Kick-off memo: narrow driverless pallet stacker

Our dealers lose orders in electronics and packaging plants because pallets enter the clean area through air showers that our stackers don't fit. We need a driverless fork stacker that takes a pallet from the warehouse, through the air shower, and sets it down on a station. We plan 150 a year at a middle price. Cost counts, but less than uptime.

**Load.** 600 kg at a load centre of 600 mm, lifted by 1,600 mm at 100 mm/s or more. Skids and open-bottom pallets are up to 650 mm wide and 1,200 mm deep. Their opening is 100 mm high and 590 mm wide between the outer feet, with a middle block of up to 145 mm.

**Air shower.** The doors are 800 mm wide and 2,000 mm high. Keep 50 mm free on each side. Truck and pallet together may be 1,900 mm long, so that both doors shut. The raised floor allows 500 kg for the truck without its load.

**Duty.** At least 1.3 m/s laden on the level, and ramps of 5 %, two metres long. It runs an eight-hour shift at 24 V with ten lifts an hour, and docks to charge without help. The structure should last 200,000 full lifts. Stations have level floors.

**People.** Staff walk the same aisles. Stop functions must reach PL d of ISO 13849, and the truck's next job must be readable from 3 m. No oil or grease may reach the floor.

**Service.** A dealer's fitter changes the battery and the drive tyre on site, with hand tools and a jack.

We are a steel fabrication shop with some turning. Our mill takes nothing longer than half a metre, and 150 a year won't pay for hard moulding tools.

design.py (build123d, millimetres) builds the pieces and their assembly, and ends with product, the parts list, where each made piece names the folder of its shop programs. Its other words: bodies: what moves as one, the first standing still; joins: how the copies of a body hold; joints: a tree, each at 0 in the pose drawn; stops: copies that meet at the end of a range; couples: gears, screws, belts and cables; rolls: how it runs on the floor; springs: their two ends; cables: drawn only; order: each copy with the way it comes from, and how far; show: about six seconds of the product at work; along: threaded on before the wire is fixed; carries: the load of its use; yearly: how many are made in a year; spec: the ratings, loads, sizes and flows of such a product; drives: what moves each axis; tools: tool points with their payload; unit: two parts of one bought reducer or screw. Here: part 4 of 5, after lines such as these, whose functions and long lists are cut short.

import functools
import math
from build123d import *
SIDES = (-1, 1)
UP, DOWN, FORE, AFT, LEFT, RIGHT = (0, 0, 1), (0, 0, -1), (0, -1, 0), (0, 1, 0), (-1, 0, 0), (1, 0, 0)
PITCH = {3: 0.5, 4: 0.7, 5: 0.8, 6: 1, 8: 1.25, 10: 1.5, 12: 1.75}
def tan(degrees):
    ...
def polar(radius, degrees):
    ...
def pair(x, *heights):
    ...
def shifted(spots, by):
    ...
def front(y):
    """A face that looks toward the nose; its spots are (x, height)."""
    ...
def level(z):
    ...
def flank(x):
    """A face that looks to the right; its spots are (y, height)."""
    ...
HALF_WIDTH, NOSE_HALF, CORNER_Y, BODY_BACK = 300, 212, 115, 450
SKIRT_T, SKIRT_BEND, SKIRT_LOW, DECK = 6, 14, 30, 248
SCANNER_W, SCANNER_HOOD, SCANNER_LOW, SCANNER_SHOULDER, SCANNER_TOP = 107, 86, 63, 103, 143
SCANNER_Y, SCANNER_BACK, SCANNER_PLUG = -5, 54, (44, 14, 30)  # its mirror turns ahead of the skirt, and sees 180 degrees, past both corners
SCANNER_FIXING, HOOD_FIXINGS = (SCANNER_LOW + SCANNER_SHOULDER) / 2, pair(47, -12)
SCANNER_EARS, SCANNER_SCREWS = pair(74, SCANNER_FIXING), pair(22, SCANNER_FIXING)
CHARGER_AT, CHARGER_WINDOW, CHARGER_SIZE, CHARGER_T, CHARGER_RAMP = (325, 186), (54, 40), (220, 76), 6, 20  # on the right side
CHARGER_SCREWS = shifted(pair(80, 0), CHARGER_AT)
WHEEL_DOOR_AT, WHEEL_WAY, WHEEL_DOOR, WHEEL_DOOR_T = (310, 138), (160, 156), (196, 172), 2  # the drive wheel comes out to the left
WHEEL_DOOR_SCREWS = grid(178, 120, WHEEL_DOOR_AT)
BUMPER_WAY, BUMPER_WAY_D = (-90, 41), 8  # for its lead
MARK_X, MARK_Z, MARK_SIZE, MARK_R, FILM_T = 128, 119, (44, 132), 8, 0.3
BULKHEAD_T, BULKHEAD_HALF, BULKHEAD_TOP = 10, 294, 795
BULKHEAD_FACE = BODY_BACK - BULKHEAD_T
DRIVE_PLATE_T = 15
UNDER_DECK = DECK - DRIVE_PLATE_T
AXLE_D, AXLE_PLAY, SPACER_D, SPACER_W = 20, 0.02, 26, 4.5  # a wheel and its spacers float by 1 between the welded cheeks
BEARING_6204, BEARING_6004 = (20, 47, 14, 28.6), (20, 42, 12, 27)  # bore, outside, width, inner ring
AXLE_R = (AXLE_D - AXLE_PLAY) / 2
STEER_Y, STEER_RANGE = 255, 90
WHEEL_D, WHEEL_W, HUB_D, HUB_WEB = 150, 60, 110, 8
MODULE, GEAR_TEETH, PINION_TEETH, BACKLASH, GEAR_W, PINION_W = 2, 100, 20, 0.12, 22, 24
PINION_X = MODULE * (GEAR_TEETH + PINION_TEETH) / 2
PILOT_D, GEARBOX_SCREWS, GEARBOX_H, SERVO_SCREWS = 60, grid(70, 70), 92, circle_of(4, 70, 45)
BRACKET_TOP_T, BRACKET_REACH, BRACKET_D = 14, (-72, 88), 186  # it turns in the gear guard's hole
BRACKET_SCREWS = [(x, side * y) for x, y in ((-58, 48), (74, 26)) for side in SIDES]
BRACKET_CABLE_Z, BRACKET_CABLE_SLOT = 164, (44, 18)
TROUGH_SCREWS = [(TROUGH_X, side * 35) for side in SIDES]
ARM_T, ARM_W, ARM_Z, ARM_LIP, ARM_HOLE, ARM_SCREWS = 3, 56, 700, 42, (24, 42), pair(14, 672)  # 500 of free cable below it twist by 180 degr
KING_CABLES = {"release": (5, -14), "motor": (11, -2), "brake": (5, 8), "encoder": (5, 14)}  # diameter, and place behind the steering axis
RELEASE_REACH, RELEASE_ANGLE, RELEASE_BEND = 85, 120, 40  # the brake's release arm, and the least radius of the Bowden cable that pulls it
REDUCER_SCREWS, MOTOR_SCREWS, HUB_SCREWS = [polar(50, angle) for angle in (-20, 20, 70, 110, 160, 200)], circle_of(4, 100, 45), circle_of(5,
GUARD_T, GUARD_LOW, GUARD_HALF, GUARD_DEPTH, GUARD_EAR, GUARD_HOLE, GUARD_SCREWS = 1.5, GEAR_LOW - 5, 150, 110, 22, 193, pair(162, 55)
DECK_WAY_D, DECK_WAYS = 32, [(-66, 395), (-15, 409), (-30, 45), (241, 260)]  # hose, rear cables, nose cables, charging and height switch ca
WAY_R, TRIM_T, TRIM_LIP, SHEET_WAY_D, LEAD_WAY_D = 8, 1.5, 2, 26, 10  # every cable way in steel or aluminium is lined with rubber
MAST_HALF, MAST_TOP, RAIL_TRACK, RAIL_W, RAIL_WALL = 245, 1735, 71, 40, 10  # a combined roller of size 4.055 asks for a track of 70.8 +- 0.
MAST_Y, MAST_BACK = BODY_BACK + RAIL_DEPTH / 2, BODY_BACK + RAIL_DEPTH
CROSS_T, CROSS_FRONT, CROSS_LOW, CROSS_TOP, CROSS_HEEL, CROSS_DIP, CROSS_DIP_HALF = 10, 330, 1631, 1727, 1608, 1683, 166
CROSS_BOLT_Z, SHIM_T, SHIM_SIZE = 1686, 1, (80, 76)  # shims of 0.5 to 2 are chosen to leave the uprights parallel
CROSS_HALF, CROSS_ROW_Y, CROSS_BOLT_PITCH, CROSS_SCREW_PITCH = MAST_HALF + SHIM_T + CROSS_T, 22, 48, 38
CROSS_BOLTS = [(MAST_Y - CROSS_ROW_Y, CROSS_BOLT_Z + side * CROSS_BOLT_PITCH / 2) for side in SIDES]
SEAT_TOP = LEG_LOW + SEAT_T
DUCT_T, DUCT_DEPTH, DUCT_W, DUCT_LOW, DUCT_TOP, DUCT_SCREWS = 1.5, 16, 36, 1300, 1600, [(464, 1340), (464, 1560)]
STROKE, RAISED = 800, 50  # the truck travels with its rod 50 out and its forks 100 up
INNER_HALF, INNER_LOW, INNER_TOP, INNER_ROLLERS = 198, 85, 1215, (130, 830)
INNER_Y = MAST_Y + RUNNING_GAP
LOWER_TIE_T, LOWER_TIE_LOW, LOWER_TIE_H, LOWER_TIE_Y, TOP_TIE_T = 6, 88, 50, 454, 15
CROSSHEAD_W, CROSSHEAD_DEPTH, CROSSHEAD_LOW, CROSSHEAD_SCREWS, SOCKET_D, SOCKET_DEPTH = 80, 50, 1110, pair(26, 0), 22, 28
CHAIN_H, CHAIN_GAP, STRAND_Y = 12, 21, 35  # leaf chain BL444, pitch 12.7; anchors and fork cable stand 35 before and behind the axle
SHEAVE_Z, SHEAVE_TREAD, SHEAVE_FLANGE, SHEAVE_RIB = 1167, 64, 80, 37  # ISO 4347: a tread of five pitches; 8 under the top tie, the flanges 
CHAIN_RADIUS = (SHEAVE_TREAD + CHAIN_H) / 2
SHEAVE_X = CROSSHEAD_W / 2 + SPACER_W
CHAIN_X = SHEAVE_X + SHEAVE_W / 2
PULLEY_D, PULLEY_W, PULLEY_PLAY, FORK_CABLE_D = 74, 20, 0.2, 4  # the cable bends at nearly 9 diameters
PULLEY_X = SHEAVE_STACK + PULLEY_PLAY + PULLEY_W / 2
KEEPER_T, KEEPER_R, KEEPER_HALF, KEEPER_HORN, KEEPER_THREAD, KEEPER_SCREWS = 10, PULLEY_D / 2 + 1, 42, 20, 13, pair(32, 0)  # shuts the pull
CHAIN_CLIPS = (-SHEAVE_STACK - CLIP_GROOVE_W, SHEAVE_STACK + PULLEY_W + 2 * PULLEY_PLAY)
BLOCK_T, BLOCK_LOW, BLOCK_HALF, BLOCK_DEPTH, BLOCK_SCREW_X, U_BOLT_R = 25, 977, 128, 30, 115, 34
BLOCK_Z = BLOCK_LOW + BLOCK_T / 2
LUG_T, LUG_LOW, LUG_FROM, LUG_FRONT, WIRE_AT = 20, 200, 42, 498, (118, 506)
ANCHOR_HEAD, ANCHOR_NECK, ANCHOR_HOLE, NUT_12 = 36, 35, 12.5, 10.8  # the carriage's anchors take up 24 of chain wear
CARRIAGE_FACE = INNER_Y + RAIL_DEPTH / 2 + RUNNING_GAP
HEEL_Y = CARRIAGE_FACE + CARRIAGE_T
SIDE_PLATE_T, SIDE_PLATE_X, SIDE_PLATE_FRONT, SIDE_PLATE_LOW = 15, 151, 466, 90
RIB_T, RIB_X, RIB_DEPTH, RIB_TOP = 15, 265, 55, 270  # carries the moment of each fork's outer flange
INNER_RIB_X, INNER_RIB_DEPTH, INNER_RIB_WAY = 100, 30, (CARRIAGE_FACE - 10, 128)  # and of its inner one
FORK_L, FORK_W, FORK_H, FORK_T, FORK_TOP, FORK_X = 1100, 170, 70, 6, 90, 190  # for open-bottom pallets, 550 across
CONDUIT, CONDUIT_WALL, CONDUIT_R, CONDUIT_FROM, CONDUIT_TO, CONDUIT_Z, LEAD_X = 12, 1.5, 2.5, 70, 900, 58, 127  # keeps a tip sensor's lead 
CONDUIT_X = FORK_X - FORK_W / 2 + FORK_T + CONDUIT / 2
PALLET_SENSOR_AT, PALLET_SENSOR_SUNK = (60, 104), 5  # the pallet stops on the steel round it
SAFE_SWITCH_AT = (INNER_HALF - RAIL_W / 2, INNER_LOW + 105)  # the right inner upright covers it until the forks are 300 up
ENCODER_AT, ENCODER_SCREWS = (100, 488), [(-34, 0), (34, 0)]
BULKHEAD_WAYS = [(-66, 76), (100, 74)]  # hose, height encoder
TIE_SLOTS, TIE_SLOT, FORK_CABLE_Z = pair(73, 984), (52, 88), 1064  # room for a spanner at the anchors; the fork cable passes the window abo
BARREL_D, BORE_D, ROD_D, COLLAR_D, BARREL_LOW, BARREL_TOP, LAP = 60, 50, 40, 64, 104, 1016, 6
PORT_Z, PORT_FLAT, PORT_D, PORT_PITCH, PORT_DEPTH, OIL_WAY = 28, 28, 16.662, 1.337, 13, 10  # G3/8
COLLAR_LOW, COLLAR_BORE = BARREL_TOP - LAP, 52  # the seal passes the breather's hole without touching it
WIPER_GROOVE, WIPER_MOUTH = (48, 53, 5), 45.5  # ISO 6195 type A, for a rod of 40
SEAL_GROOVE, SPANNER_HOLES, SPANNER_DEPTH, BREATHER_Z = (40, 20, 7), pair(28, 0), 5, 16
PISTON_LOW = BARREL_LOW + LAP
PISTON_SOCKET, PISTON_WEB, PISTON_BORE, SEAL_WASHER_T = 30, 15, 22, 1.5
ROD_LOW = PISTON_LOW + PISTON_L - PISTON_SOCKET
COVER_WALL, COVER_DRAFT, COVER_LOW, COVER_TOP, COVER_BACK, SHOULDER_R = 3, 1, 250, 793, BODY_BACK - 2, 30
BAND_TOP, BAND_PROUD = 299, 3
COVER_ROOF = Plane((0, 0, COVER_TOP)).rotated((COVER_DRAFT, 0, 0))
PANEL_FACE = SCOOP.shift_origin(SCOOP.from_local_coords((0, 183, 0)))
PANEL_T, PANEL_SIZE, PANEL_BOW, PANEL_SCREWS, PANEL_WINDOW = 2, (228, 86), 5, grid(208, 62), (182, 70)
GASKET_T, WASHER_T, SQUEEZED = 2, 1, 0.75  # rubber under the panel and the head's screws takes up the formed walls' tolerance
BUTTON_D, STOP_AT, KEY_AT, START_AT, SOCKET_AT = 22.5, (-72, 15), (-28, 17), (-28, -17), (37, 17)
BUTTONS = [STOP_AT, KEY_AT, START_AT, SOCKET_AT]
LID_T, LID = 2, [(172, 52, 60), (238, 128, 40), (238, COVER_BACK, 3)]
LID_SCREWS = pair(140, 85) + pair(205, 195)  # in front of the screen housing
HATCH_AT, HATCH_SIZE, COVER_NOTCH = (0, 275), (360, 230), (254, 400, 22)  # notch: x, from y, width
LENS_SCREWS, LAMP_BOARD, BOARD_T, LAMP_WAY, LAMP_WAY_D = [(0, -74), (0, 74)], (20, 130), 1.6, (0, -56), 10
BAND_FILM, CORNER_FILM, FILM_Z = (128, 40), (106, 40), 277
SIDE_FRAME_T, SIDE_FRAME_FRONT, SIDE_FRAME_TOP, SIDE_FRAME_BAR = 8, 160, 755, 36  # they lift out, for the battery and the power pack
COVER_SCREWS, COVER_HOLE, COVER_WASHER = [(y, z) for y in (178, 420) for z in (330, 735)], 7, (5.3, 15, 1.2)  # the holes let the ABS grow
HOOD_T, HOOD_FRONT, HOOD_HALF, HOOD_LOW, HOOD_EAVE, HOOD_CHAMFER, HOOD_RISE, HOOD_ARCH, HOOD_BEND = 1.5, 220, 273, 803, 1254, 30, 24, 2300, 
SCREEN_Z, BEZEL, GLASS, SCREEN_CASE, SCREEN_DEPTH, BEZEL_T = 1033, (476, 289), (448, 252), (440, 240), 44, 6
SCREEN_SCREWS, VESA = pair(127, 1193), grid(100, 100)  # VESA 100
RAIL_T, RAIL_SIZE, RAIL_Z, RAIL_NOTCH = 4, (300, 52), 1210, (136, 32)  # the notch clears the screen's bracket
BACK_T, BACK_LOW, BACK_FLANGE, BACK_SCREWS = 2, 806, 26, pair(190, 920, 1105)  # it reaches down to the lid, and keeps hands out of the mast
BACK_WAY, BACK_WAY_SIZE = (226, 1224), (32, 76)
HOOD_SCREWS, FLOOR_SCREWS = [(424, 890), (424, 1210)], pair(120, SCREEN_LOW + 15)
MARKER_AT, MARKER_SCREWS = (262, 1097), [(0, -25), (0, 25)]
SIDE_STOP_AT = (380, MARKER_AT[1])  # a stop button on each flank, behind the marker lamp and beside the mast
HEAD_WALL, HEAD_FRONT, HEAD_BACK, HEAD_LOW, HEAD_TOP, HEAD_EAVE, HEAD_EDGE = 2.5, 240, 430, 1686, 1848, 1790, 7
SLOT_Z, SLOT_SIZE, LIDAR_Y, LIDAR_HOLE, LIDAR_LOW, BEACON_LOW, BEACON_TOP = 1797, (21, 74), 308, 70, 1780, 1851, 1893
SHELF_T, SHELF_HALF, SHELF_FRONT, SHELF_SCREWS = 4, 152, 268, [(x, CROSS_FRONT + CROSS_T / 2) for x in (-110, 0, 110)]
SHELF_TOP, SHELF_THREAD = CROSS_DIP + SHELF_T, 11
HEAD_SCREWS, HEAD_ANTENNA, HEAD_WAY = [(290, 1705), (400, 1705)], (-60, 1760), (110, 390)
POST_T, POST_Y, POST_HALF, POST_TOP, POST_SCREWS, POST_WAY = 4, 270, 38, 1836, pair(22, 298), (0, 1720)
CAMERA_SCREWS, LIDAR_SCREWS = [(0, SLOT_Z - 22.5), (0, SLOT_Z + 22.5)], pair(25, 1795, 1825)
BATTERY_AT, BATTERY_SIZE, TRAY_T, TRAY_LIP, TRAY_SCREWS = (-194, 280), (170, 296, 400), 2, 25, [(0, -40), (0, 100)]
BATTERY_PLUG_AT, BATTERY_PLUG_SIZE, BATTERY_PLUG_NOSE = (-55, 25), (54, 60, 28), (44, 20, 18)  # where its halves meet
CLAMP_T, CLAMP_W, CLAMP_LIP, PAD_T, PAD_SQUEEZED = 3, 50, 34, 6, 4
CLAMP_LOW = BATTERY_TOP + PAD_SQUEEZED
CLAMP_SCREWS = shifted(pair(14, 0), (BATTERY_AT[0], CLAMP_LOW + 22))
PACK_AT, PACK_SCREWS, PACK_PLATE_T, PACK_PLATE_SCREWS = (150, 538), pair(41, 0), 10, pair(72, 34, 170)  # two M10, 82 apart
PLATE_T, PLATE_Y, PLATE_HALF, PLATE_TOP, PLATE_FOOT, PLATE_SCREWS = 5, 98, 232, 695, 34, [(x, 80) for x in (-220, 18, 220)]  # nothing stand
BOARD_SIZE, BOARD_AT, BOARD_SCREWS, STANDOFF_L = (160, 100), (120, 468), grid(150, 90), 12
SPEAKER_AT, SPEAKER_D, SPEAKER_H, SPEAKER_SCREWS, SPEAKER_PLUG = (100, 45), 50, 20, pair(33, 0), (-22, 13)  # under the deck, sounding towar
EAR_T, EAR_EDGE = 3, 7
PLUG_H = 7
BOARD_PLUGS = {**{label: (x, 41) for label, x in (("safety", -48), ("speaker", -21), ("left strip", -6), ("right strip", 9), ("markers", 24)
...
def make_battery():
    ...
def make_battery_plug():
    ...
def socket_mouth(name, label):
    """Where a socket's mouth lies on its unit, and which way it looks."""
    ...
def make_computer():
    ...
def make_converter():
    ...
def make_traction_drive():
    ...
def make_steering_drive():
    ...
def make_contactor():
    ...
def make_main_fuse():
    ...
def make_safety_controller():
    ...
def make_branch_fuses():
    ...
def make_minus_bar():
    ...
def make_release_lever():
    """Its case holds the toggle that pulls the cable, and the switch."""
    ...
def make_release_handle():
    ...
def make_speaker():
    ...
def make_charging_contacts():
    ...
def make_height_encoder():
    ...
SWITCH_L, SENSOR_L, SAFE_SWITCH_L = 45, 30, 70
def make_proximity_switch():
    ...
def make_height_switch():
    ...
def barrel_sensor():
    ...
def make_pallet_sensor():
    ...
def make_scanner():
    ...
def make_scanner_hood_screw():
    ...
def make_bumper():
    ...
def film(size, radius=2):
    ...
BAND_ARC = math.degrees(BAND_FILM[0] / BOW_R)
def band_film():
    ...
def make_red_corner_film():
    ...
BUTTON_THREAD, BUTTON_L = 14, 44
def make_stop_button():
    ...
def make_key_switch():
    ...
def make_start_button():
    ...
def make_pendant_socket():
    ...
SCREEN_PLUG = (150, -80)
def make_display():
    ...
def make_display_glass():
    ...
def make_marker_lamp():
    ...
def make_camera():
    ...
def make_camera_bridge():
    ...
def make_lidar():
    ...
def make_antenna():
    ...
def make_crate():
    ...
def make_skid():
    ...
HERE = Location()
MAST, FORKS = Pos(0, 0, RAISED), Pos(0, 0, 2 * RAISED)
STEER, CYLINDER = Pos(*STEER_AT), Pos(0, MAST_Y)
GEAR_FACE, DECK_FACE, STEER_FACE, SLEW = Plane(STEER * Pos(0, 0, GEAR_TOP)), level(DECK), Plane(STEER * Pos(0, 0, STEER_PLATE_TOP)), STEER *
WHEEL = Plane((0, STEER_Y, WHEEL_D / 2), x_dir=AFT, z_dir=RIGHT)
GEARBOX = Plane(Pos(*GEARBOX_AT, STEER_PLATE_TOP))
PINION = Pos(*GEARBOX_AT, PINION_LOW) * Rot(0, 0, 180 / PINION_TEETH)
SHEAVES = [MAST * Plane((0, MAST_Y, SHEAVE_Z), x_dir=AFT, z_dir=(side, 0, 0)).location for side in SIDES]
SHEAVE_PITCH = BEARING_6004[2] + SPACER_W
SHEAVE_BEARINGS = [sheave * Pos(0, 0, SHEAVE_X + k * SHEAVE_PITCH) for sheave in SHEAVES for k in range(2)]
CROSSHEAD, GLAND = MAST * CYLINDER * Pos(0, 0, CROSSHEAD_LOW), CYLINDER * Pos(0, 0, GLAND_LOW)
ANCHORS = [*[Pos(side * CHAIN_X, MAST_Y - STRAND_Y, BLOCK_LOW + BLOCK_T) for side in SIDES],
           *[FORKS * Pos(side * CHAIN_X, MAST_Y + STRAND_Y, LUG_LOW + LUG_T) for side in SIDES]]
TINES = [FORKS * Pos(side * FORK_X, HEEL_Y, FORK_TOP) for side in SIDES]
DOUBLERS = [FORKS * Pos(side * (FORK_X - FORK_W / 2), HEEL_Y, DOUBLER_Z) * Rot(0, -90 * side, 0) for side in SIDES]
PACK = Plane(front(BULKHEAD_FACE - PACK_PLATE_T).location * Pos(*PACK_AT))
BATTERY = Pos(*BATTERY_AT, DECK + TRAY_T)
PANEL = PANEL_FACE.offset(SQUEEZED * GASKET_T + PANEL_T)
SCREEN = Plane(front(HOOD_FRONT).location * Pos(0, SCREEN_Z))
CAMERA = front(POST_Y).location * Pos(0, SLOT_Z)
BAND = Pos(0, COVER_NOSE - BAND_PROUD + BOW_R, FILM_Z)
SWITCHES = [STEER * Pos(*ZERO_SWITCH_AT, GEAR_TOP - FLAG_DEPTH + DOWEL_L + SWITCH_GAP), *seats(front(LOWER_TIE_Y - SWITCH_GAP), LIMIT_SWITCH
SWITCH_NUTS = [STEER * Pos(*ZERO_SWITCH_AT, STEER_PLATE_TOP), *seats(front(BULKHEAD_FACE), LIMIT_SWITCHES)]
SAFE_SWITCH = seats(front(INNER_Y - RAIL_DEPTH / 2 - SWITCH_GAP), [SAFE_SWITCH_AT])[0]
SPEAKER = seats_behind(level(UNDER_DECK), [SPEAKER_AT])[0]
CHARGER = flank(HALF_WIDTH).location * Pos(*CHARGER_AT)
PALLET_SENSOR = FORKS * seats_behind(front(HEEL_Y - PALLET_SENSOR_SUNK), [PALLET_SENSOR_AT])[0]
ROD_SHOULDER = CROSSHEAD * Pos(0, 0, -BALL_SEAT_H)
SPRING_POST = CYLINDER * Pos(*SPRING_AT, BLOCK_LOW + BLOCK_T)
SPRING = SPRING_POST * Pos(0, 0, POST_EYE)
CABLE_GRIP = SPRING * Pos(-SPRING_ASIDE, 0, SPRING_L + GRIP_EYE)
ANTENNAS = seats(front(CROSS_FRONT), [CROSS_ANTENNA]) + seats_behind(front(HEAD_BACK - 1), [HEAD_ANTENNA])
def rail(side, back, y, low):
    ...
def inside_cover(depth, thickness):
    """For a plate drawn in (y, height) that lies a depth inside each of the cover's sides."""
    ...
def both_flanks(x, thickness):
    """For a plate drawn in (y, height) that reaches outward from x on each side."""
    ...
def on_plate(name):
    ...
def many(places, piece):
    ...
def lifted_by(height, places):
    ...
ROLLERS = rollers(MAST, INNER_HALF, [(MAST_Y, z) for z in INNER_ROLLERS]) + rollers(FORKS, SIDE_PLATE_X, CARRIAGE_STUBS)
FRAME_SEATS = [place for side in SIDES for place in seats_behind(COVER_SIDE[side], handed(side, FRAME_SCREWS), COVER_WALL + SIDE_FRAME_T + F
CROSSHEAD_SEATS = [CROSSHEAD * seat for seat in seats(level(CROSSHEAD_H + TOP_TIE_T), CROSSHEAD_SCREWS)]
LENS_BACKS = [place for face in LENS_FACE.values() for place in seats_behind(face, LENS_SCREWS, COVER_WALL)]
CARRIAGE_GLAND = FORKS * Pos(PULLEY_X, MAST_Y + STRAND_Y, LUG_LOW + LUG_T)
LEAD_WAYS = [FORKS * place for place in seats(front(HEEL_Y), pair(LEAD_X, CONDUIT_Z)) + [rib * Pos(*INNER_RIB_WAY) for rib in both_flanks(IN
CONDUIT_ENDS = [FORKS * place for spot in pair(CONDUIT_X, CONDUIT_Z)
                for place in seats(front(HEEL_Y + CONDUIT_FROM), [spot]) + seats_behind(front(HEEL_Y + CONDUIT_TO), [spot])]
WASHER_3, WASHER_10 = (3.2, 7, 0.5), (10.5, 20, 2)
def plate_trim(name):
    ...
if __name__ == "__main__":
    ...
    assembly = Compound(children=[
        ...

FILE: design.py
        *many(seats_behind(GEAR_FACE, BRACKET_SCREWS, GEAR_W + BRACKET_TOP_T), cap_screw(8, 30)),  # Bracket screw
        STEER * make_cable_trough(),  # Cable trough-1
        *many(seats_behind(level(UNDER_BRACKET), shifted(TROUGH_SCREWS, STEER_AT), GUARD_T), button_screw(5, 10)),  # Trough screw
        HERE * make_cable_arm(),  # Cable arm-1
        STEER * Pos(0, 0, ARM_Z) * make_cable_clamp(),  # Cable clamp-1
        *many(seats(front(BULKHEAD_FACE - ARM_T), ARM_SCREWS), cap_screw(6, 12)),  # Arm screw
        WHEEL.location * make_wheel_reducer(),  # Wheel reducer-1
        WHEEL.location * make_wheel_reducer_flange(),  # Wheel reducer flange-1
        WHEEL.location * Pos(0, 0, 9) * sun_shaft(26, SHAFT_END + 25 - 9),  # Wheel reducer sun-1
        *many(seats_behind(WHEEL.offset(REDUCER_FLANGE), REDUCER_SCREWS), cap_screw(6, 16)),  # Reducer screw
        WHEEL.location * make_traction_motor(),  # Traction motor-1
        WHEEL.location * make_traction_rotor(),  # Traction rotor-1
        WHEEL.location * make_traction_brake(),  # Traction brake-1
        WHEEL.location * make_traction_encoder(),  # Traction encoder-1
        *many(seats(WHEEL, MOTOR_SCREWS, MOTOR_FROM + 8), cap_screw(6, 16)),  # Motor screw
        WHEEL.offset(-WHEEL_W / 2).location * make_wheel_hub(),  # Wheel hub-1
        WHEEL.offset(-WHEEL_W / 2).location * make_drive_tyre(),  # Drive tyre-1
        *many(seats_behind(WHEEL, HUB_SCREWS, WHEEL_W / 2), cap_screw(8, 20)),  # Wheel screw
        GEARBOX.location * make_steering_gearbox(),  # Steering gearbox-1
        GEARBOX.location * Rot(0, 0, 180 / PINION_TEETH) * make_steering_shaft(),  # Steering gearbox shaft-1
        GEARBOX.location * Pos(0, 0, 40) * sun_shaft(22, 50),  # Steering gearbox sun-1
        *many(seats(GEARBOX, GEARBOX_SCREWS, 10), cap_screw(6, 20)),  # Gearbox screw
        PINION * make_pinion(),  # Pinion-1
        PINION * Pos(0, 0, 5) * make_key(),  # Pinion key-1
        PINION * PINION_SET_SEAT[0] * set_screw(5, 6),  # Pinion set screw-1
        GEARBOX.offset(GEARBOX_H).location * make_steering_motor(),  # Steering motor-1
        GEARBOX.offset(GEARBOX_H).location * make_steering_rotor(),  # Steering rotor-1
        *many(seats(GEARBOX, SERVO_SCREWS, GEARBOX_H + 8), cap_screw(5, 16)),  # Servo screw
        *many([STEER * Rot(0, 0, turn) for turn in (180, 0)], make_gear_guard()),  # Gear guard
        *many(seats_behind(level(UNDER_DECK), GUARD_HOLES, GUARD_T), button_screw(5, 10)),  # Guard screw
        *many(SWITCHES, make_proximity_switch()),  # Proximity switch
        *many(SWITCH_NUTS, nut(12, 6)),  # Switch nut

        CYLINDER * Pos(0, 0, SEAT_TOP) * make_cylinder_foot(),  # Cylinder foot-1
        CYLINDER * Pos(0, 0, SEAT_TOP) * PORT_SEAT[0] * Rot(0, 0, -90) * make_burst_valve(),  # Burst valve-1
        CYLINDER * Pos(0, 0, BARREL_LOW) * make_barrel(),  # Barrel-1
        CYLINDER * Pos(0, 0, COLLAR_LOW) * make_barrel_collar(),  # Barrel collar-1
        GLAND * make_gland(),  # Gland-1
        CYLINDER * Pos(0, 0, COLLAR_LOW) * BREATHER_SEAT[0] * make_breather(),  # Breather-1
        GLAND * Pos(0, 0, WIPER_GROOVE[1]) * make_rod_wiper(),  # Rod wiper-1
        MAST * CYLINDER * Pos(0, 0, PISTON_LOW) * make_piston(),  # Piston-1
        MAST * CYLINDER * Pos(0, 0, ROD_LOW) * make_piston_rod(),  # Piston rod-1
        MAST * CYLINDER * Pos(0, 0, PISTON_LOW + SEAL_GROOVE[1] + 0.7) * ring(SEAL_GROOVE[0], BORE_D + 1.4, SEAL_GROOVE[2] - 0.7),  # Piston seal-1
        MAST * seats_behind(level(ROD_LOW), [(0, MAST_Y)], PISTON_WEB)[0] * ring(12.1, 19, SEAL_WASHER_T),  # Sealing washer-1
        MAST * seats_behind(level(ROD_LOW), [(0, MAST_Y)], PISTON_WEB + SEAL_WASHER_T)[0] * cap_screw(12, 35),  # Piston screw-1
        CYLINDER * Pos(0, 0, BLOCK_LOW) * make_anchor_block(),  # Anchor block-1

        *many(seats(front(BULKHEAD_FACE), pair(BLOCK_SCREW_X, BLOCK_Z)), cap_screw(10, 30)),  # Block screw
        CYLINDER * Pos(0, 0, BLOCK_Z) * make_u_bolt(),  # U bolt-1
        *many(seats(front(BULKHEAD_FACE), pair(U_BOLT_R, BLOCK_Z)), nut(8, 6.8)),  # U bolt nut
        *many(ANCHORS, make_chain_anchor()),  # Chain anchor
        *many(ANCHORS, nut(12, NUT_12)),  # Anchor lock nut
        *many([anchor * Pos(0, 0, -grip - NUT_12) for anchor, grip in zip(ANCHORS, (BLOCK_T, BLOCK_T, LUG_T, LUG_T))], nut(12, NUT_12)),  # Anchor nut
        CARRIAGE_GLAND * make_cable_gland(),  # Cable gland-1
        SPRING_POST * make_spring_post(),  # Spring post-1
        SPRING * make_cable_spring(),  # Cable spring-1
        CABLE_GRIP * make_cable_grip(),  # Cable grip-1
        Pos(*ENCODER_AT, SEAT_TOP) * make_height_encoder(),  # Height encoder-1
        *many(seats(level(SEAT_TOP + 4), shifted(ENCODER_SCREWS, ENCODER_AT)), cap_screw(5, 12)),  # Encoder screw

        MAST * rail(-1, INNER_HALF, INNER_Y, INNER_LOW) * make_left_inner_upright(),  # Left inner upright-1
        MAST * rail(1, INNER_HALF, INNER_Y, INNER_LOW) * make_right_inner_upright(),  # Right inner upright-1
        MAST * front(LOWER_TIE_Y + LOWER_TIE_T).location * Pos(0, LOWER_TIE_LOW + LOWER_TIE_H / 2) * make_lower_tie(),  # Lower tie-1
        MAST * CYLINDER * Pos(0, 0, INNER_TOP) * make_top_tie(),  # Top tie-1
        *many(ROLLERS, make_roller_stub()),  # Roller stub
        *many(ROLLERS, make_mast_roller()),  # Mast roller
        CROSSHEAD * make_crosshead(),  # Crosshead-1
        *many(CROSSHEAD_SEATS, ring(*WASHER_10)),  # Crosshead washer
        *many(lifted_by(WASHER_10[2], CROSSHEAD_SEATS), button_screw(10, 30)),  # Crosshead screw
        CROSSHEAD * AXLE_SET_SEAT * Pos(0, 0, 16 + AXLE_R - CROSSHEAD_DEPTH / 2) * set_screw(8, 16),  # Crosshead set screw-1
        ROD_SHOULDER * make_ball_washer(),  # Ball washer-1
        ROD_SHOULDER * make_ball_seat(),  # Ball seat-1
        CROSSHEAD * ROD_SCREW_SEAT * cap_screw(6, 30),  # Rod screw-1
        SHEAVES[1] * make_chain_axle(),  # Chain axle-1
        *many([sheave * Pos(0, 0, SHEAVE_X - SPACER_W + k * SHEAVE_PITCH) for sheave in SHEAVES for k in range(3)], make_spacer()),  # Spacer
        *many([sheave * Pos(0, 0, SHEAVE_X) for sheave in SHEAVES], make_chain_wheel()),  # Chain wheel
        *many(SHEAVE_BEARINGS, outer_ring(BEARING_6004)),  # Chain bearing outer ring
        *many(SHEAVE_BEARINGS, inner_ring(BEARING_6004)),  # Chain bearing inner ring
        SHEAVES[1] * Pos(0, 0, PULLEY_X - PULLEY_W / 2) * make_cable_pulley(),  # Cable pulley-1
        SHEAVES[1] * Pos(0, 0, PULLEY_X - KEEPER_T / 2) * make_cable_keeper(),  # Cable keeper-1
        *many([MAST * CYLINDER * seat for seat in seats(level(INNER_TOP + TOP_TIE_T), KEEPER_HOLES)], cap_screw(5, 25)),  # Keeper screw
        *many([SHEAVES[1] * Pos(0, 0, z + 0.05) for z in CHAIN_CLIPS], make_circlip()),  # Circlip

        FORKS * front(HEEL_Y).location * make_carriage_plate(),  # Carriage plate-1
        *many([FORKS * place for place in both_flanks(SIDE_PLATE_X - SIDE_PLATE_T, SIDE_PLATE_T)], make_roller_plate()),  # Roller plate
        *many([FORKS * place for place in both_flanks(RIB_X, RIB_T)], make_heel_rib()),  # Heel rib
        *many([FORKS * place for place in both_flanks(INNER_RIB_X, RIB_T)], make_inner_rib()),  # Inner rib
        *many([FORKS * Pos(0, 0, LUG_LOW + LUG_T) * Rot(0, 180, 0), FORKS * Pos(0, 0, LUG_LOW)], make_anchor_lug()),  # Anchor lug
        *many(TINES, make_fork()),  # Fork
        *many(TINES, make_fork_nose()),  # Fork nose
        *many(DOUBLERS, make_heel_doubler()),  # Heel doubler
        *many([FORKS * place for place in seats_behind(front(HEEL_Y + CONDUIT_FROM), pair(CONDUIT_X, CONDUIT_Z))], make_fork_conduit()),  # Fork conduit
        *many(CONDUIT_ENDS, make_conduit_bush()),  # Conduit bush
        *many(LEAD_WAYS, grommet(LEAD_WAY_D, RIB_T)),  # Lead grommet
        *many([tine * TIP_SEAT[0] for tine in TINES], barrel_sensor()),  # Fork sensor
        PALLET_SENSOR * make_pallet_sensor(),  # Pallet sensor-1
        FORKS * seats(front(CARRIAGE_FACE), [PALLET_SENSOR_AT])[0] * nut(18, 4),  # Sensor nut-1
        SAFE_SWITCH * make_height_switch(),  # Height switch-1
        seats(front(BULKHEAD_FACE), [SAFE_SWITCH_AT])[0] * nut(18, 4),  # Sensor nut-2

        BATTERY * Pos(0, 0, -TRAY_T) * make_battery_tray(),  # Battery tray-1
        *many(seats(DECK_FACE, shifted(TRAY_SCREWS, BATTERY_AT), TRAY_T), button_screw(6, 12)),  # Tray screw
        BATTERY * make_battery(),  # Battery-1
        BATTERY * BATTERY_PLUG * make_battery_plug(),  # Battery plug-1
        HERE * make_battery_clamp(),  # Battery clamp-1
        Pos(*BATTERY_AT, CLAMP_LOW) * make_battery_pad(),  # Battery pad-1
        *many(seats_behind(front(PLATE_BACK), CLAMP_SCREWS, CLAMP_T), clinch_nut(6)),  # Clamp nut
        *many(seats(front(BULKHEAD_FACE - CLAMP_T), CLAMP_SCREWS) + seats(PLATE_FACE, CLAMP_SCREWS), cap_screw(6, 12)),  # Clamp screw
        PACK.offset(-PACK_PLATE_T).location * make_pack_plate(),  # Pack plate-1
        PACK.location * make_valve_block(),  # Valve block-1
        PACK.location * make_pump_motor(),  # Pump motor-1
        PACK.location * make_oil_tank(),  # Oil tank-1
        *many(seats_behind(PACK, PACK_SCREWS, PACK_PLATE_T), flat_screw(10, 25)),  # Pack screw
        *many(seats(PACK, PACK_PLATE_SCREWS), cap_screw(8, 18)),  # Pack plate screw
        HERE * make_electrical_plate(),  # Electrical plate-1
        plate_trim("power"),  # Power trim-1
        plate_trim("data"),  # Data trim-1
        plate_trim("motor"),  # Motor trim-1
        *many(seats(DECK_FACE, PLATE_SCREWS, PLATE_T), cap_screw(6, 16)),  # Plate screw
        on_plate("Computer") * make_computer(),  # Computer-1
        on_plate("Converter") * make_converter(),  # Converter-1
        on_plate("Traction drive") * make_traction_drive(),  # Traction drive-1
        on_plate("Steering drive") * make_steering_drive(),  # Steering drive-1
        on_plate("Contactor") * make_contactor(),  # Contactor-1
        on_plate("Main fuse") * make_main_fuse(),  # Main fuse-1
        on_plate("Safety controller") * make_safety_controller(),  # Safety controller-1
        on_plate("Branch fuses") * make_branch_fuses(),  # Branch fuses-1
        on_plate("Minus bar") * make_minus_bar(),  # Minus bar-1
        on_plate("Release lever") * make_release_lever(),  # Release lever-1
        on_plate("Release lever") * make_release_handle(),  # Release handle-1
        *many(seats(PLATE_FACE, UNIT_SCREWS, EAR_T) + seats_behind(PLATE_FACE, REAR_SCREWS, PLATE_T + EAR_T), cap_screw(4, 8)),  # Unit screw
        *many(seats(PLATE_FACE, BOARD_SPOTS), make_standoff()),  # Standoff
        PLATE_FACE.location * Pos(*BOARD_AT, STANDOFF_L) * make_control_board(),  # Control board-1
        *many(seats(PLATE_FACE, BOARD_SPOTS, STANDOFF_L + BOARD_T), button_screw(3, 6)),  # Board screw

        *many(inside_cover(COVER_WALL, SIDE_FRAME_T), make_side_frame()),  # Side frame
        *many(FRAME_SEATS, cap_screw(6, 16)),  # Frame screw
        *many(seats(level(UNDER_DECK), DECK_WAYS), grommet(DECK_WAY_D, DRIVE_PLATE_T)),  # Deck grommet
        *many(seats(front(BODY_BACK), BULKHEAD_WAYS), grommet(DECK_WAY_D, BULKHEAD_T)),  # Bulkhead grommet
        SPEAKER * make_speaker(),  # Speaker-1
        *many(seats(Plane(SPEAKER), SPEAKER_SCREWS, EAR_T), cap_screw(4, 8)),  # Speaker screw
        HERE * make_scanner_bracket(),  # Scanner bracket-1
        HERE * make_scanner(),  # Scanner-1
        *many(seats(level(SCANNER_SHOULDER), HOOD_FIXINGS), make_scanner_hood_screw()),  # Scanner hood screw
        *many(seats_behind(front(SCANNER_BACK), SCANNER_SCREWS, SHELF_T), button_screw(5, 10)),  # Scanner screw
        *many(seats(front(0), SCANNER_EARS), button_screw(4, 10)),  # Nose screw
        *many(SONAR_SEATS, barrel_sensor()),  # Corner sensor
        CHARGER * make_charging_contacts(),  # Charging contacts-1
        *many(seats(flank(HALF_WIDTH + CHARGER_T), CHARGER_SCREWS), flat_screw(5, 12)),  # Contact screw
        flank(-HALF_WIDTH - WHEEL_DOOR_T).location * make_wheel_door(),  # Wheel door-1
        *many(seats_behind(flank(-HALF_WIDTH), WHEEL_DOOR_SCREWS, WHEEL_DOOR_T), button_screw(5, 8)),  # Wheel door screw
        HERE * make_bumper(),  # Bumper-1
        *many(seats(front(0), pair(MARK_X, MARK_Z)), film(MARK_SIZE, MARK_R)),  # Base reflector

        HERE * make_cover(),  # Cover-1
        *many(COVER_SEATS, ring(*COVER_WASHER)),  # Cover washer
        *many(lifted_by(COVER_WASHER[2], COVER_SEATS), button_screw(5, 10)),  # Cover screw
        *many(inside_cover(-COVER_WALL, COVER_WALL), make_side_door()),  # Side door
        *many(lifted_by(COVER_WALL, DOOR_SEATS), make_thumb_screw()),  # Thumb screw
        COVER_ROOF.location * make_lid(),  # Lid-1
        *many(seats(COVER_ROOF, LID_SCREWS, LID_T), button_screw(4, 10)),  # Lid screw
        *many(seats_behind(COVER_ROOF, LID_SCREWS, COVER_WALL), make_bonded_nut()),  # Bonded nut
        PANEL_FACE.location * make_panel_gasket(),  # Panel gasket-1
        PANEL.offset(-PANEL_T).location * make_stop_panel(),  # Stop panel-1
        *many(seats(PANEL, PANEL_SCREWS), button_screw(4, 12)),  # Panel screw
        *many(seats_behind(PANEL_FACE, PANEL_SCREWS, COVER_WALL), make_bonded_nut()),  # Bonded nut
        PANEL.location * Pos(*STOP_AT) * make_stop_button(),  # Stop button-1
        PANEL.location * Pos(*KEY_AT) * make_key_switch(),  # Key switch-1
        PANEL.location * Pos(*START_AT) * make_start_button(),  # Start button-1
        PANEL.location * Pos(*SOCKET_AT) * make_pendant_socket(),  # Pendant socket-1
        *many(seats_behind(PANEL, BUTTONS, PANEL_T), ring(22, 28, 6)),  # Button nut
        *many([face.location for face in LENS_FACE.values()], make_lamp_board()),  # Lamp board
        *many([face.location for face in LENS_FACE.values()], make_light_lens()),  # Light lens
        *many(LENS_BACKS, ring(*WASHER_3)),  # Lens washer
        *many(lifted_by(WASHER_3[2], LENS_BACKS), button_screw(3, 10)),  # Lens screw
        Pos(0, 0, FILM_Z) * make_red_corner_film(),  # Red corner reflector-1
        Pos(0, -BAND_PROUD) * FACET[1].location * Pos(FACET_L / 2, FILM_Z) * film(CORNER_FILM),  # White corner reflector-1
        BAND * Rot(0, 0, -90 - BAND_ARC) * band_film(),  # Red reflector-1
        BAND * Rot(0, 0, -90) * band_film(),  # White reflector-1

        HERE * make_hood_back(),  # Hood back-1
        seats(front(BULKHEAD_FACE), [BACK_WAY])[0] * edge_trim(BACK_WAY_SIZE, BACK_T),  # Hood trim-1
        *many([seat * Pos(0, 0, -HOOD_T - BACK_T) * Rot(180, 0, 0) for seat in HOOD_SEATS] + FLOOR_NUT_SEATS, clinch_nut(4)),  # Hood nut
        *many(seats(front(FLOOR_END), BACK_SCREWS), button_screw(6, 10)),  # Back screw
        HERE * make_hood(),  # Hood-1
        front(HOOD_FRONT + HOOD_T).location * make_hood_front(),  # Hood front-1
        front(HOOD_FRONT + HOOD_T + RAIL_T).location * make_hood_rail(),  # Hood rail-1
        *many(HOOD_SEATS + seats_behind(front(BULKHEAD_FACE), FLOOR_SCREWS), button_screw(4, 6)),  # Hood screw
        *many([face.location for face in MARKER_FACE.values()], make_marker_lamp()),  # Marker lamp
        *many([place for face in MARKER_FACE.values() for place in seats_behind(face, MARKER_SCREWS, HOOD_T)], button_screw(4, 8)),  # Marker screw
        *many(SIDE_STOPS, make_stop_button()),  # Stop button
        *many([place * Pos(0, 0, -HOOD_T) * Rot(180, 0, 0) for place in SIDE_STOPS], ring(22, 28, 6)),  # Button nut
        HERE * make_screen_panel(),  # Screen panel-1
        HERE * make_screen_bracket(),  # Screen bracket-1
        SCREEN.location * make_display(),  # Display-1
        SCREEN.location * make_display_glass(),  # Display glass-1
        *many(seats_behind(SCREEN, VESA, SCREEN_DEPTH + BACK_T), button_screw(4, 8)),  # Display screw
        *many(seats(front(HOOD_FRONT), SCREEN_SCREWS), button_screw(4, 6)),  # Screen screw

        HERE * make_crossmember(),  # Crossmember-1
        *many([place for side in SIDES for place in seats(upright(side, CROSS_HALF), handed(side, CROSS_BOLTS))], hex_bolt(10, 20)),  # Crossmember bolt
        *many(CROSS_SCREW_SEATS, flat_screw(10, 20)),  # Crossmember screw
        *many(both_flanks(MAST_HALF, SHIM_T), make_mast_shim()),  # Mast shim
        HERE * make_cable_duct(),  # Cable duct-1
        *many(seats(flank(MAST_HALF + DUCT_T), DUCT_SCREWS), button_screw(4, 8)),  # Duct screw
        HERE * make_head_shelf(),  # Head shelf-1
        *many([HEAD_SIDE[side].location * Location((side * HEAD_TAB_Y, SHELF_TOP, -HEAD_WALL), (-90, 0, 0)) for side in SIDES], make_head_tab()),  # Head tab
        *many(seats(level(SHELF_TOP), SHELF_SCREWS), cap_screw(5, 12)),  # Shelf screw
        HERE * make_sensor_post(),  # Sensor post-1
        *many(seats(level(SHELF_TOP + POST_T), POST_SCREWS), button_screw(4, 8)),  # Post screw
        *many([Pos(*HEAD_WAY, CROSS_DIP), *seats(front(POST_Y + POST_T), [POST_WAY])], grommet(SHEET_WAY_D, SHELF_T)),  # Head grommet
        CAMERA * make_camera(),  # Camera-1
        CAMERA * make_camera_bridge(),  # Camera bridge-1
        *many(seats_behind(front(POST_Y), CAMERA_SCREWS, POST_T), flat_screw(3, 8)),  # Camera screw
        HERE * make_lidar(),  # Lidar-1
        Pos(0, LIDAR_Y, BEACON_LOW) * ring(54, 58, BEACON_TOP - BEACON_LOW),  # Beacon-1
        *many(seats(front(POST_Y), LIDAR_SCREWS), button_screw(4, 10)),  # Lidar screw
        *many(ANTENNAS, make_antenna()),  # Antenna
        ANTENNAS[1] * Pos(0, 0, -SHELF_T - 4) * nut(8, 4),  # Antenna nut-1
        HERE * make_head_shell(),  # Head shell-1
        *many(HEAD_SEATS, ring(4, 9, WASHER_T)),  # Head washer
        *many(lifted_by(SQUEEZED * WASHER_T, HEAD_SEATS), button_screw(4, 8)),  # Head screw

        FORKS * Pos(0, LOAD_Y, FORK_TOP) * make_skid(),  # Skid-1
        *many([FORKS * Pos(0, LOAD_Y, FORK_TOP + SKID_DECK + k * CRATE_PITCH) for k in range(CRATE_COUNT)], make_crate()),  # Crate
    ])


# ---------------------------------------------------------------- Chains, hose and harness

def cable(d, finish, *route, bend=None):
    """A cable along a route of corners, each bent at three diameters or more; a body's name among them carries the corners that follow."""
    body, corners, points = "frame", [], []
    for item in route:
        if isinstance(item, str):
            body = item
        else:
            corners.append((body, Vector(*item)))
    ways = [(b - a).normalized() for (_, a), (_, b) in zip(corners, corners[1:])]
    points.append((*corners[0], ways[0]))
    for (body, corner), before, after in zip(corners[1:], ways, ways[1:]):
        setback = (bend or 3.1 * d) * tan(before.get_angle(after) / 2)
        points += [(body, corner - before * setback, before), (body, corner + after * setback, after)] if setback > 0.1 else [(body, corner, after)]
    points.append((*corners[-1], ways[-1]))
    return {"d": d, "finish": finish, "through": [[body, [round(v, 1) for v in at], [round(v, 3) for v in way]] for body, at, way in points]}


def over_wheel(x, radius):
    """Half a turn over the chain wheels' axle."""
    return [["inner mast", [x, MAST_Y - y, SHEAVE_Z + RAISED + z], [0, z / radius, y / radius]] for y, z in (polar(radius, angle) for angle in range(0, 181, 45))]


def chain(x):
    """Leaf chain BL444 of 87 pitches, with a dry lubricant, from the frame's anchor to the carriage's."""
    head = ANCHOR_NECK + ANCHOR_HEAD
    return {"d": CHAIN_H, "finish": "blackened steel", "through": [["frame", [x, MAST_Y - STRAND_Y, BLOCK_LOW + BLOCK_T + head], list(UP)], *over_wheel(x, CHAIN_RADIUS),
                                                              ["carriage", [x, MAST_Y + STRAND_Y, LUG_LOW + LUG_T + head + 2 * RAISED], list(DOWN)]]}


def point(place, *at):
    return tuple((place * Pos(*at)).position)


def socket(name, label, *distances):
    """The mouth of a socket on the electrical plate, and points straight out from it."""
    mouth, way = socket_mouth(name, label)
    return [point(on_plate(name), *(mouth + way * distance)) for distance in (0, *distances)]


def into(name, label, distance):
    return socket(name, label, distance)[::-1]


def header(label, y):
    """A plug on the control board, and the point in front of it at y."""
    x, top, z = point(PLATE_FACE.location * Pos(*BOARD_AT), *BOARD_PLUGS[label], STANDOFF_L + BOARD_T + PLUG_H)
    return [(x, top, z), (x, y, z)]


def axial(place, start, end, at=(0, 0)):
    """Two points on a line along a place's z."""
    return [point(place, *at, start), point(place, *at, end)]


def button_back(at, across=0):
    return axial(PANEL.location, -BUTTON_L - 26, -BUTTON_L, (at[0] + across, at[1]))


def sensor_back(place, distance=20, at=(0, 0)):
    return axial(place, -SENSOR_L - distance, -SENSOR_L, at)

def to_hood(column, row, height):
    """Under the cover's roof and up through its notch."""
    x, y = COVER_NOTCH[0] + 5 * column, COVER_NOTCH[1] + 8 * row
    return [(x, y - 110, 776 - 4 * row), (x, y, 776 - 4 * row), (x, y, height)]


def up_mast(x):
    return [(x, 420, 1200), (x, BODY_BACK - 5, 1250), (x, BODY_BACK - 5, 1625)]


def down_king_post(name, x, low):
    """Up to the arm, down through its clamp and the slewing bearing, where steering only twists a cable, and on down to the trough."""
    y = STEER_Y + KING_CABLES[name][1]
    return [(x, y, low), (x, y, ARM_Z + 45), (0, y, ARM_Z + 45), (0, y, ARM_Z), "steering", (0, y, BRACKET_CABLE_Z)]


def release_cable():
    """The Bowden cable from the release lever to the brake's arm."""
    y, (start, rise) = STEER_Y + KING_CABLES["release"][1], socket("Release lever", "cable", 50)
    return cable(KING_CABLES["release"][0], DARK, start, rise, (0, y, ARM_Z + 61), (0, y, ARM_Z), "steering", (0, y, BRACKET_CABLE_Z), (MOTOR_FROM + 21, y, BRACKET_CABLE_Z),
                 *axial(WHEEL.location, RELEASE_SHEATH - 18, RELEASE_SHEATH, RELEASE_AT), bend=RELEASE_BEND)


def side_stop_back(k, across):
    return axial(SIDE_STOPS[k], -BUTTON_L - 30, -BUTTON_L, (0, across))


def scanner_plug(side, height):
    return [(side * 8, SCANNER_BACK + SCANNER_PLUG[1] / 2, z) for z in (height, SCANNER_TOP - 7)]


def down_nose_way(angle, top, low):
    """One of the ring of cables in the deck's front way."""
    (x, y), = shifted([polar(8.5, angle)], DECK_WAYS[2])
    return [(x, y, top), (x, y, low)]


def plug_lead(side, distance):
    return [point(BATTERY * BATTERY_PLUG, side * 12, -BATTERY_PLUG_SIZE[1] - y, BATTERY_PLUG_SIZE[2] / 2) for y in (0, distance)]


def battery_post(k, angle, height, distance):
    return [point(BATTERY * Pos(*BATTERY_POSTS[k]), *polar(r, angle), BATTERY_SIZE[2] + height) for r in (4, distance)]


def starter_post(side, height):
    return axial(PACK.location * PACK_AXIS.location, height - PACK_AT[1], 139, (90, side * 15))


def fork_cable():
    """To the carriage: it follows the right chain over a pulley of its own, and the spring takes what the chains stretch out of a loop in the screen housing."""
    fixed = cable(FORK_CABLE_D, GREY, *header("forks", 30), (215, 36, 470), (222, 60, 720), *to_hood(1, 4, 1000), (268, 390, 1010), (PULLEY_X, 340, 960),
                  (PULLEY_X, 360, FORK_CABLE_Z), (PULLEY_X, MAST_Y - STRAND_Y, FORK_CABLE_Z), point(CABLE_GRIP, 0, 0, 14))
    moving = cable(FORK_CABLE_D, GREY, "carriage", *axial(CARRIAGE_GLAND, 30, -45), (75, 495, 245), *sensor_back(PALLET_SENSOR, 36))
    return {**fixed, "through": fixed["through"] + over_wheel(PULLEY_X, STRAND_Y) + moving["through"]}


def tip_lead(side, *start):
    """From the splitter behind the pallet sensor, through the inner rib and the carriage plate, and along the fork's conduit."""
    (y, high), low = INNER_RIB_WAY, CONDUIT_Z
    way = [(82, y, high), (LEAD_X + 4, y, high), (LEAD_X, 526, low + 35), (LEAD_X, 528, low), (LEAD_X, HEEL_Y + 15, low),
           (CONDUIT_X, HEEL_Y + CONDUIT_FROM - 15, low), (CONDUIT_X, HEEL_Y + CONDUIT_TO + 15, low)]
    return cable(4, GREY, "carriage", *start, *[point(FORKS, side * x, y, z) for x, y, z in way], *sensor_back(TINES[side > 0] * TIP_SEAT[0], 60))


# Supply rails
#   Battery, 24 V 180 Ah, through its 160 A plug, the 200 A fuse and the main contactor: pump motor 120 A, and the branch fuses.
#   Branch fuses: 70 A for the traction drive, 45 A (120 A peak); 30 A for the steering drive, 22 A (60 A peak). Every return has its own lead to the minus bar.
#   Battery, through the main fuse's 10 A tap and the key switch: the converter.
#   Charging contacts, 100 A: to the battery's charging posts, which its own relay keeps dead until the truck has docked.
#   Copper: pump and main leads 25 mm2, charging 16, traction supply 10, traction motor 3 x 6, steering supply 4, steering motor 3 x 2.5, converter 1.5.
#   Converter, 24 V 8 A: computer, and through it display, lidar and camera; control board; safety controller, and through it the scanner.
# Drivers and inputs
#   Traction motor and its encoder: traction drive. Steering motor and its encoder: steering drive. Drives, height encoder, battery and control board: CAN to the computer.
#   Control board outputs: lowering valve, pump starter, light strips, marker lamps, speaker.
#   Control board inputs: corner sensors, steering zero, both mast limits, fork tip and pallet sensors, and the state of valve and starter.
# Stop circuit, two channels to ISO 13849 PL d, with no program of the computer or the board in it
#   Safety controller inputs: both contacts of the three stop buttons (nose, and each flank by the mast), start button, the two outputs of the scanner and of the
#   height switch, bumper, the release lever's switch, the contactor's mirror contact, safe speed and position from the drives, and the board's watchdog pulse.
#   Its outputs, with fast turn-off: safe torque off of each drive, contactor coil, traction brake, and the feed of valve and starter, live only while a lift is asked for.
#   Full speed is allowed only while the height switch sees the inner mast. With the forks over 300, a broken lead, or forks first, the truck is held to 0.3 m/s.
#   The scanner's field covers the whole width, and grows with speed. Where a corner or flank leads that only the bumper guards (the wheel turned over 20 degrees,
#   or over 8 forks first, and the first 150 after a stop), the bumper moves at 0.05 m/s at most: laden at a ramp's foot, the truck then stops in 5.5, within the bumper's overtravel.
#   While the release lever holds the brake off, both drives have their torque off.
# Runs are tied to adhesive bases, and the leads to the cover have slack to draw it 200 forward and unplug them through the hatch
RED, DARK, GREY, ORANGE, YELLOW = "red rubber", "black rubber", "grey rubber", "orange rubber", "yellow rubber"
(HOSE_X, HOSE_Y), HOSE_Z = DECK_WAYS[0], SEAT_TOP + PORT_Z
CABLES = [
    *[chain(side * CHAIN_X) for side in SIDES],
    cable(HOSE_D, DARK, (HOSE_X, MAST_Y - ELBOW_L, HOSE_Z), (HOSE_X, 337, HOSE_Z), (HOSE_X, HOSE_Y, UNDER_DECK), (HOSE_X, HOSE_Y, PACK_AT[1]),
          point(PACK.location, *PACK_PORT), bend=HOSE_BEND),  # hose
    cable(1, "stainless steel", (*WIRE_AT, SEAT_TOP + 68), "carriage", (*WIRE_AT, LUG_LOW + 2 * RAISED)),  # draw wire

    cable(10, RED, *plug_lead(-1, 70), (-138, 175, 672), (-138, 32, 672), *into("Main fuse", "battery", 36)),
    cable(10, DARK, *plug_lead(1, 35), (-55, 210, 672), *into("Minus bar", "battery", 38)),
    cable(10, RED, *socket("Main fuse", "out", 52), *into("Contactor", "in", 62)),
    cable(10, RED, *socket("Contactor", "pump", 39), (-95, 145, 672), (240, 230, 735), *starter_post(-1, 735)),
    cable(10, DARK, *socket("Minus bar", "pump", 50), *axial(PACK.location, 240, MINUS_STUD, (0, MOTOR_STUD_Y))),
    cable(7, RED, *socket("Contactor", "drives", 57), *socket("Branch fuses", "in")),
    cable(7, RED, *socket("Branch fuses", "traction", 110), *socket("Traction drive", "plus")),
    cable(5, RED, *socket("Branch fuses", "steering", 40), *socket("Steering drive", "plus")),
    cable(7, DARK, *socket("Minus bar", "traction", 22), (-120, 118, 672), (-120, 30, 672), (-120, 30, 514), *into("Traction drive", "minus", 46)),
    cable(5, DARK, *socket("Minus bar", "steering", 266), (6, 125, 340), *into("Steering drive", "minus", 23)),
    cable(8, RED, *axial(CHARGER, -16, -52, (-12, 0)), (248, 260, 190), (248, 260, 595), (40, 285, 595), *battery_post(0, 0, 22, 90)[::-1]),
    cable(8, DARK, *axial(CHARGER, -16, -66, (12, 0)), (234, 260, 180), (234, 260, 570), (60, 290, 570), *battery_post(1, 0, 22, 90)[::-1]),
    cable(4, RED, *socket("Main fuse", "tap", 32), (-242, 86, 730), (-120, 110, 775), *button_back(KEY_AT, -5)),
    cable(4, RED, *button_back(KEY_AT, 5)[::-1], *into("Converter", "plus", 225)),
    cable(4, DARK, *socket("Minus bar", "converter", 106), *into("Converter", "minus", 47)),
    cable(4, DARK, *socket("Converter", "computer", 39), (242, 125, 594), *into("Computer", "supply", 34)),
    cable(4, DARK, *socket("Converter", "board", 39), (242, 72, 416), *header("supply", 58)[::-1]),
    cable(4, DARK, *socket("Converter", "safety", 39), *into("Safety controller", "supply", 39)),

    cable(11, ORANGE, *socket("Traction drive", "motor", 37), (12, 72, 277), (12, 140, 277), *down_king_post("motor", -70, 345),
          (TERMINALS_FROM, STEER_Y + KING_CABLES["motor"][1], BRACKET_CABLE_Z)),
    cable(5, GREY, *socket("Traction drive", "encoder", 17), (-150, 56, 285), (20, 62, 292), (20, 140, 292), *down_king_post("encoder", -50, 300),
          (72, 269, BRACKET_CABLE_Z), (90, 286, BRACKET_CABLE_Z), (155, 286, BRACKET_CABLE_Z + 4), *axial(WHEEL.location * Location((14, 0, ENCODER_TO - 7), (-90, 0, 0)), 93, 26)),
    cable(5, DARK, *socket("Safety controller", "brake", 37), (20, 140, 325), (-14, 215, 325), *down_king_post("brake", -34, 325),
          (76, 263, BRACKET_CABLE_Z), (93, 277, BRACKET_CABLE_Z), *axial(WHEEL.location * Location((22, 0, BRAKE_TO - 9), (-90, 0, 0)), 88, 48)),
    release_cable(),
    cable(9, ORANGE, *socket("Steering drive", "motor", 29), (12, 150, 422), (36, STEER_Y, 437), (PINION_X - 45, STEER_Y, 437)),
    cable(5, GREY, *socket("Steering drive", "encoder", 37), (20, 140, 438), (36, STEER_Y, 467), (PINION_X - 43, STEER_Y, 467)),
    cable(4, GREY, *socket("Computer", "drives", 36), (30, 60, 495), *into("Steering drive", "bus", 35)),
    cable(4, GREY, *socket("Traction drive", "bus", 32), *into("Steering drive", "bus out", 36)),
    cable(4, GREY, *socket("Steering drive", "height", 23), (6, 140, 356), (36, 190, 356), (36, 230, 290), (14, 300, 290), (-10, 414, 290), (-10, 414, 195), (100, 420, 195),
          (100, 420, BULKHEAD_WAYS[1][1]), (100, ENCODER_AT[1] - 25, BULKHEAD_WAYS[1][1])),
    cable(4, GREY, *axial(BATTERY, BATTERY_SIZE[2] + 14, BATTERY_SIZE[2] + 55, BATTERY_SOCKET), (-138, 220, 705), (0, 140, 700), (0, 115, 672), (0, 60, 672),
          *into("Computer", "battery", 22)),
    cable(4, GREY, *header("bus", 60), *socket("Computer", "board")),

    cable(5, YELLOW, *socket("Safety controller", "stop", 21), (34, 86, 405), (34, 86, 470), (18, 84, 510), (18, 84, 708), (-40, 125, 725), (-77, 120, 745),
          *button_back(STOP_AT, -5)),
    cable(4, YELLOW, *button_back(STOP_AT, 5)[::-1], *button_back(START_AT)),
    cable(4, YELLOW, *socket("Safety controller", "contactor", 30), (-4, 56, 370), (-4, 54, 470), *into("Contactor", "coil", 45)),
    cable(4, YELLOW, *socket("Safety controller", "side stops", 31), (252, 88, 440), (254, 98, 700), (254, 340, 738), (254, 385, 762),
          *to_hood(0, 3.5, 1066)[1:], (254, 392, 1066), (199, SIDE_STOP_AT[0], 1064), *side_stop_back(1, -5)),
    cable(4, YELLOW, *side_stop_back(1, 5)[::-1], *side_stop_back(0, 5)),
    cable(4, YELLOW, *socket("Safety controller", "height", 40), (241, 130, 305), (241, 250, 305), (241, 250, 210), (200, 244, 206), (SAFE_SWITCH_AT[0], 290, SAFE_SWITCH_AT[1]),
          *axial(SAFE_SWITCH, SAFE_SWITCH_L + 40, SAFE_SWITCH_L)),
    cable(4, YELLOW, *socket("Safety controller", "release", 31), (252, 112, 335), (252, 112, 585), *socket("Release lever", "switch")),
    cable(4, YELLOW, *socket("Safety controller", "traction", 20), *into("Traction drive", "safety", 30)),
    cable(4, YELLOW, *socket("Safety controller", "steering", 14), *into("Steering drive", "safety", 28)),
    cable(4, YELLOW, *socket("Safety controller", "board", 14), (137, 60, 415), (137, 60, 460), *header("safety", 56)[::-1]),
    cable(4, YELLOW, *socket("Safety controller", "bumper", 20), *down_nose_way(216, 300, 205), (BUMPER_WAY[0], 30, 170), *axial(seats(front(0), [BUMPER_WAY])[0], -30, -SKIRT_T - 2)),
    cable(4, YELLOW, *socket("Safety controller", "scanner", 20), *down_nose_way(0, 280, 225), *scanner_plug(1, 175)),

    cable(4, GREY, *socket("Computer", "pendant", 36), (75, 200, 738), (35, 200, 748), *button_back(SOCKET_AT)),
    cable(4, DARK, *header("speaker", 44), (92, 44, 470), (-30, 45, 375), (-30, 45, 208), point(SPEAKER, -60, SPEAKER_PLUG[1], 13),
          point(SPEAKER, SPEAKER_PLUG[0] - 6, SPEAKER_PLUG[1], 13)),
    cable(4, DARK, *header("left strip", 26), (-180, 26, 509), *axial(LAMP_WAYS[0], -34, 0)),
    cable(4, DARK, *header("right strip", 52), (150, 40, 410), (200, 46, 410), (212, 60, 509), *axial(LAMP_WAYS[1], -34, 0)),
    cable(4, DARK, *header("pack", 50), (20, 50, 390), (20, 150, 390), (60, 170, PACK_AT[1]), *axial(PACK.location, 150, 62, (80, 0))),
    cable(4, DARK, *axial(PACK.location, 62, 115, (100, 0)), *axial(PACK.location, 115, 94, (100, 78))),
    cable(4, GREY, *header("zero", 44), (6, 44, 380), (6, 140, 380), (-91, 200, 320), *axial(SWITCHES[0], 90, SWITCH_L)),
    cable(4, GREY, *header("low limit", 38), (20, 38, 368), (20, 140, 368), (44, 185, 368), (44, 230, 280), (-22, 330, 280), (-22, 404, 280),
          (-22, 404, 205), (140, 380, 205), *axial(SWITCHES[1], 70, SWITCH_L)),
    *[cable(4, GREY, *header(f"{hand} corner", 21 - 3 * side), (40, 21 - 3 * side, 400), *down_nose_way(108 - 36 * side, 330, 200), (side * 230, 108, 200), *sensor_back(seat))
      for hand, side, seat in zip(("left", "right"), SIDES, SONAR_SEATS)],
    cable(5, GREY, *socket("Computer", "scanner", 18), (40, 24, 490), *down_nose_way(288, 380, 205), *scanner_plug(-1, 170)),

    cable(7, DARK, *socket("Computer", "display", 45), (110, 180, 770), *to_hood(-1, 1, 953), *axial(SCREEN.location, -110, -SCREEN_DEPTH - 10, SCREEN_PLUG)),
    cable(4, DARK, *header("markers", 36), (210, 40, 545), (212, 50, 715), *to_hood(1, 1, 1050), (235, 345, 1060), (235, 320, 1097), *axial(MARKER_FACE[1].location, -38, 0, (2.2, 0))),
    cable(4, DARK, *axial(MARKER_FACE[1].location, 0, -44, (-2.2, 0)), (229, 300, 1085), (-235, 300, 1085), *axial(MARKER_FACE[-1].location, -38, 0)),
    cable(4, GREY, *header("high limit", 26), (205, 30, 500), (204, 42, 720), *to_hood(-1, 2, 880), (200, 380, 925), *axial(SWITCHES[2], 70, SWITCH_L)),
    cable(6, GREY, *socket("Computer", "lidar", 45), (130, 180, 768), *to_hood(-1, 3, 1140), *up_mast(217), (106, 385, 1655), (106, 385, 1745), (0, 385, 1800),
          (0, 2 * LIDAR_Y - POST_Y - POST_T, 1800)),
    cable(5, GREY, *socket("Computer", "camera", 45), (150, 180, 766), *to_hood(1, 2, 1140), *up_mast(225), (107, 395, 1655), (107, 395, 1720), (0, 330, 1720),
          (0, 258, 1720), (0, 258, SLOT_Z - 45)),
    cable(3, DARK, *socket("Computer", "antenna", 45), (170, 180, 764), *to_hood(-1, 4, 1140), *up_mast(232), (-112, 380, 1650), *axial(ANTENNAS[0], -30, -CROSS_T)),
    cable(3, DARK, *socket("Computer", "second antenna", 45), (188, 180, 762), *to_hood(1, 3, 1140), *up_mast(237), (116, 391, 1660), (116, 391, 1760),
          *axial(ANTENNAS[1], -36, -CROSS_T)),
    fork_cable(),
    tip_lead(-1, *sensor_back(PALLET_SENSOR, 18, (-3, 0))[::-1], (46, 512, 232), (40, 541, 228), (-50, 541, 228)),
    tip_lead(1, *sensor_back(PALLET_SENSOR, 18, (3, 0))[::-1], (55, 508, 233), (56, 538, 230)),
]


# ---------------------------------------------------------------- The product

def made(material, finish, *names):
    return {name: {"folder": name.lower().replace(" ", "_"), "material": material, "finish": finish} for name in names}


def standard(code, *names, finish="zinc steel"):
    return {name: {"bought": code, "finish": finish} for name in names}


def unit(bought, finish, grams, **more):
    return {"bought": bought, "finish": finish, "grams": grams, **more}


def thread(size, places, depth, male=False, pitch=None):
    return [{"male": male, "d": size, "pitch": pitch or PITCH[size], "from": list(place.position), "to": list((place * Pos(0, 0, -depth)).position)} for place in places]


def copies(name, *numbers):
    """copies("Pin", 3) is Pin-1 to Pin-3, and copies("Pin", 2, 3) is Pin-2 and Pin-3."""
    first, last = numbers if len(numbers) == 2 else (1, *numbers)
    return [f"{name}-{k}" for k in range(first, last + 1)]
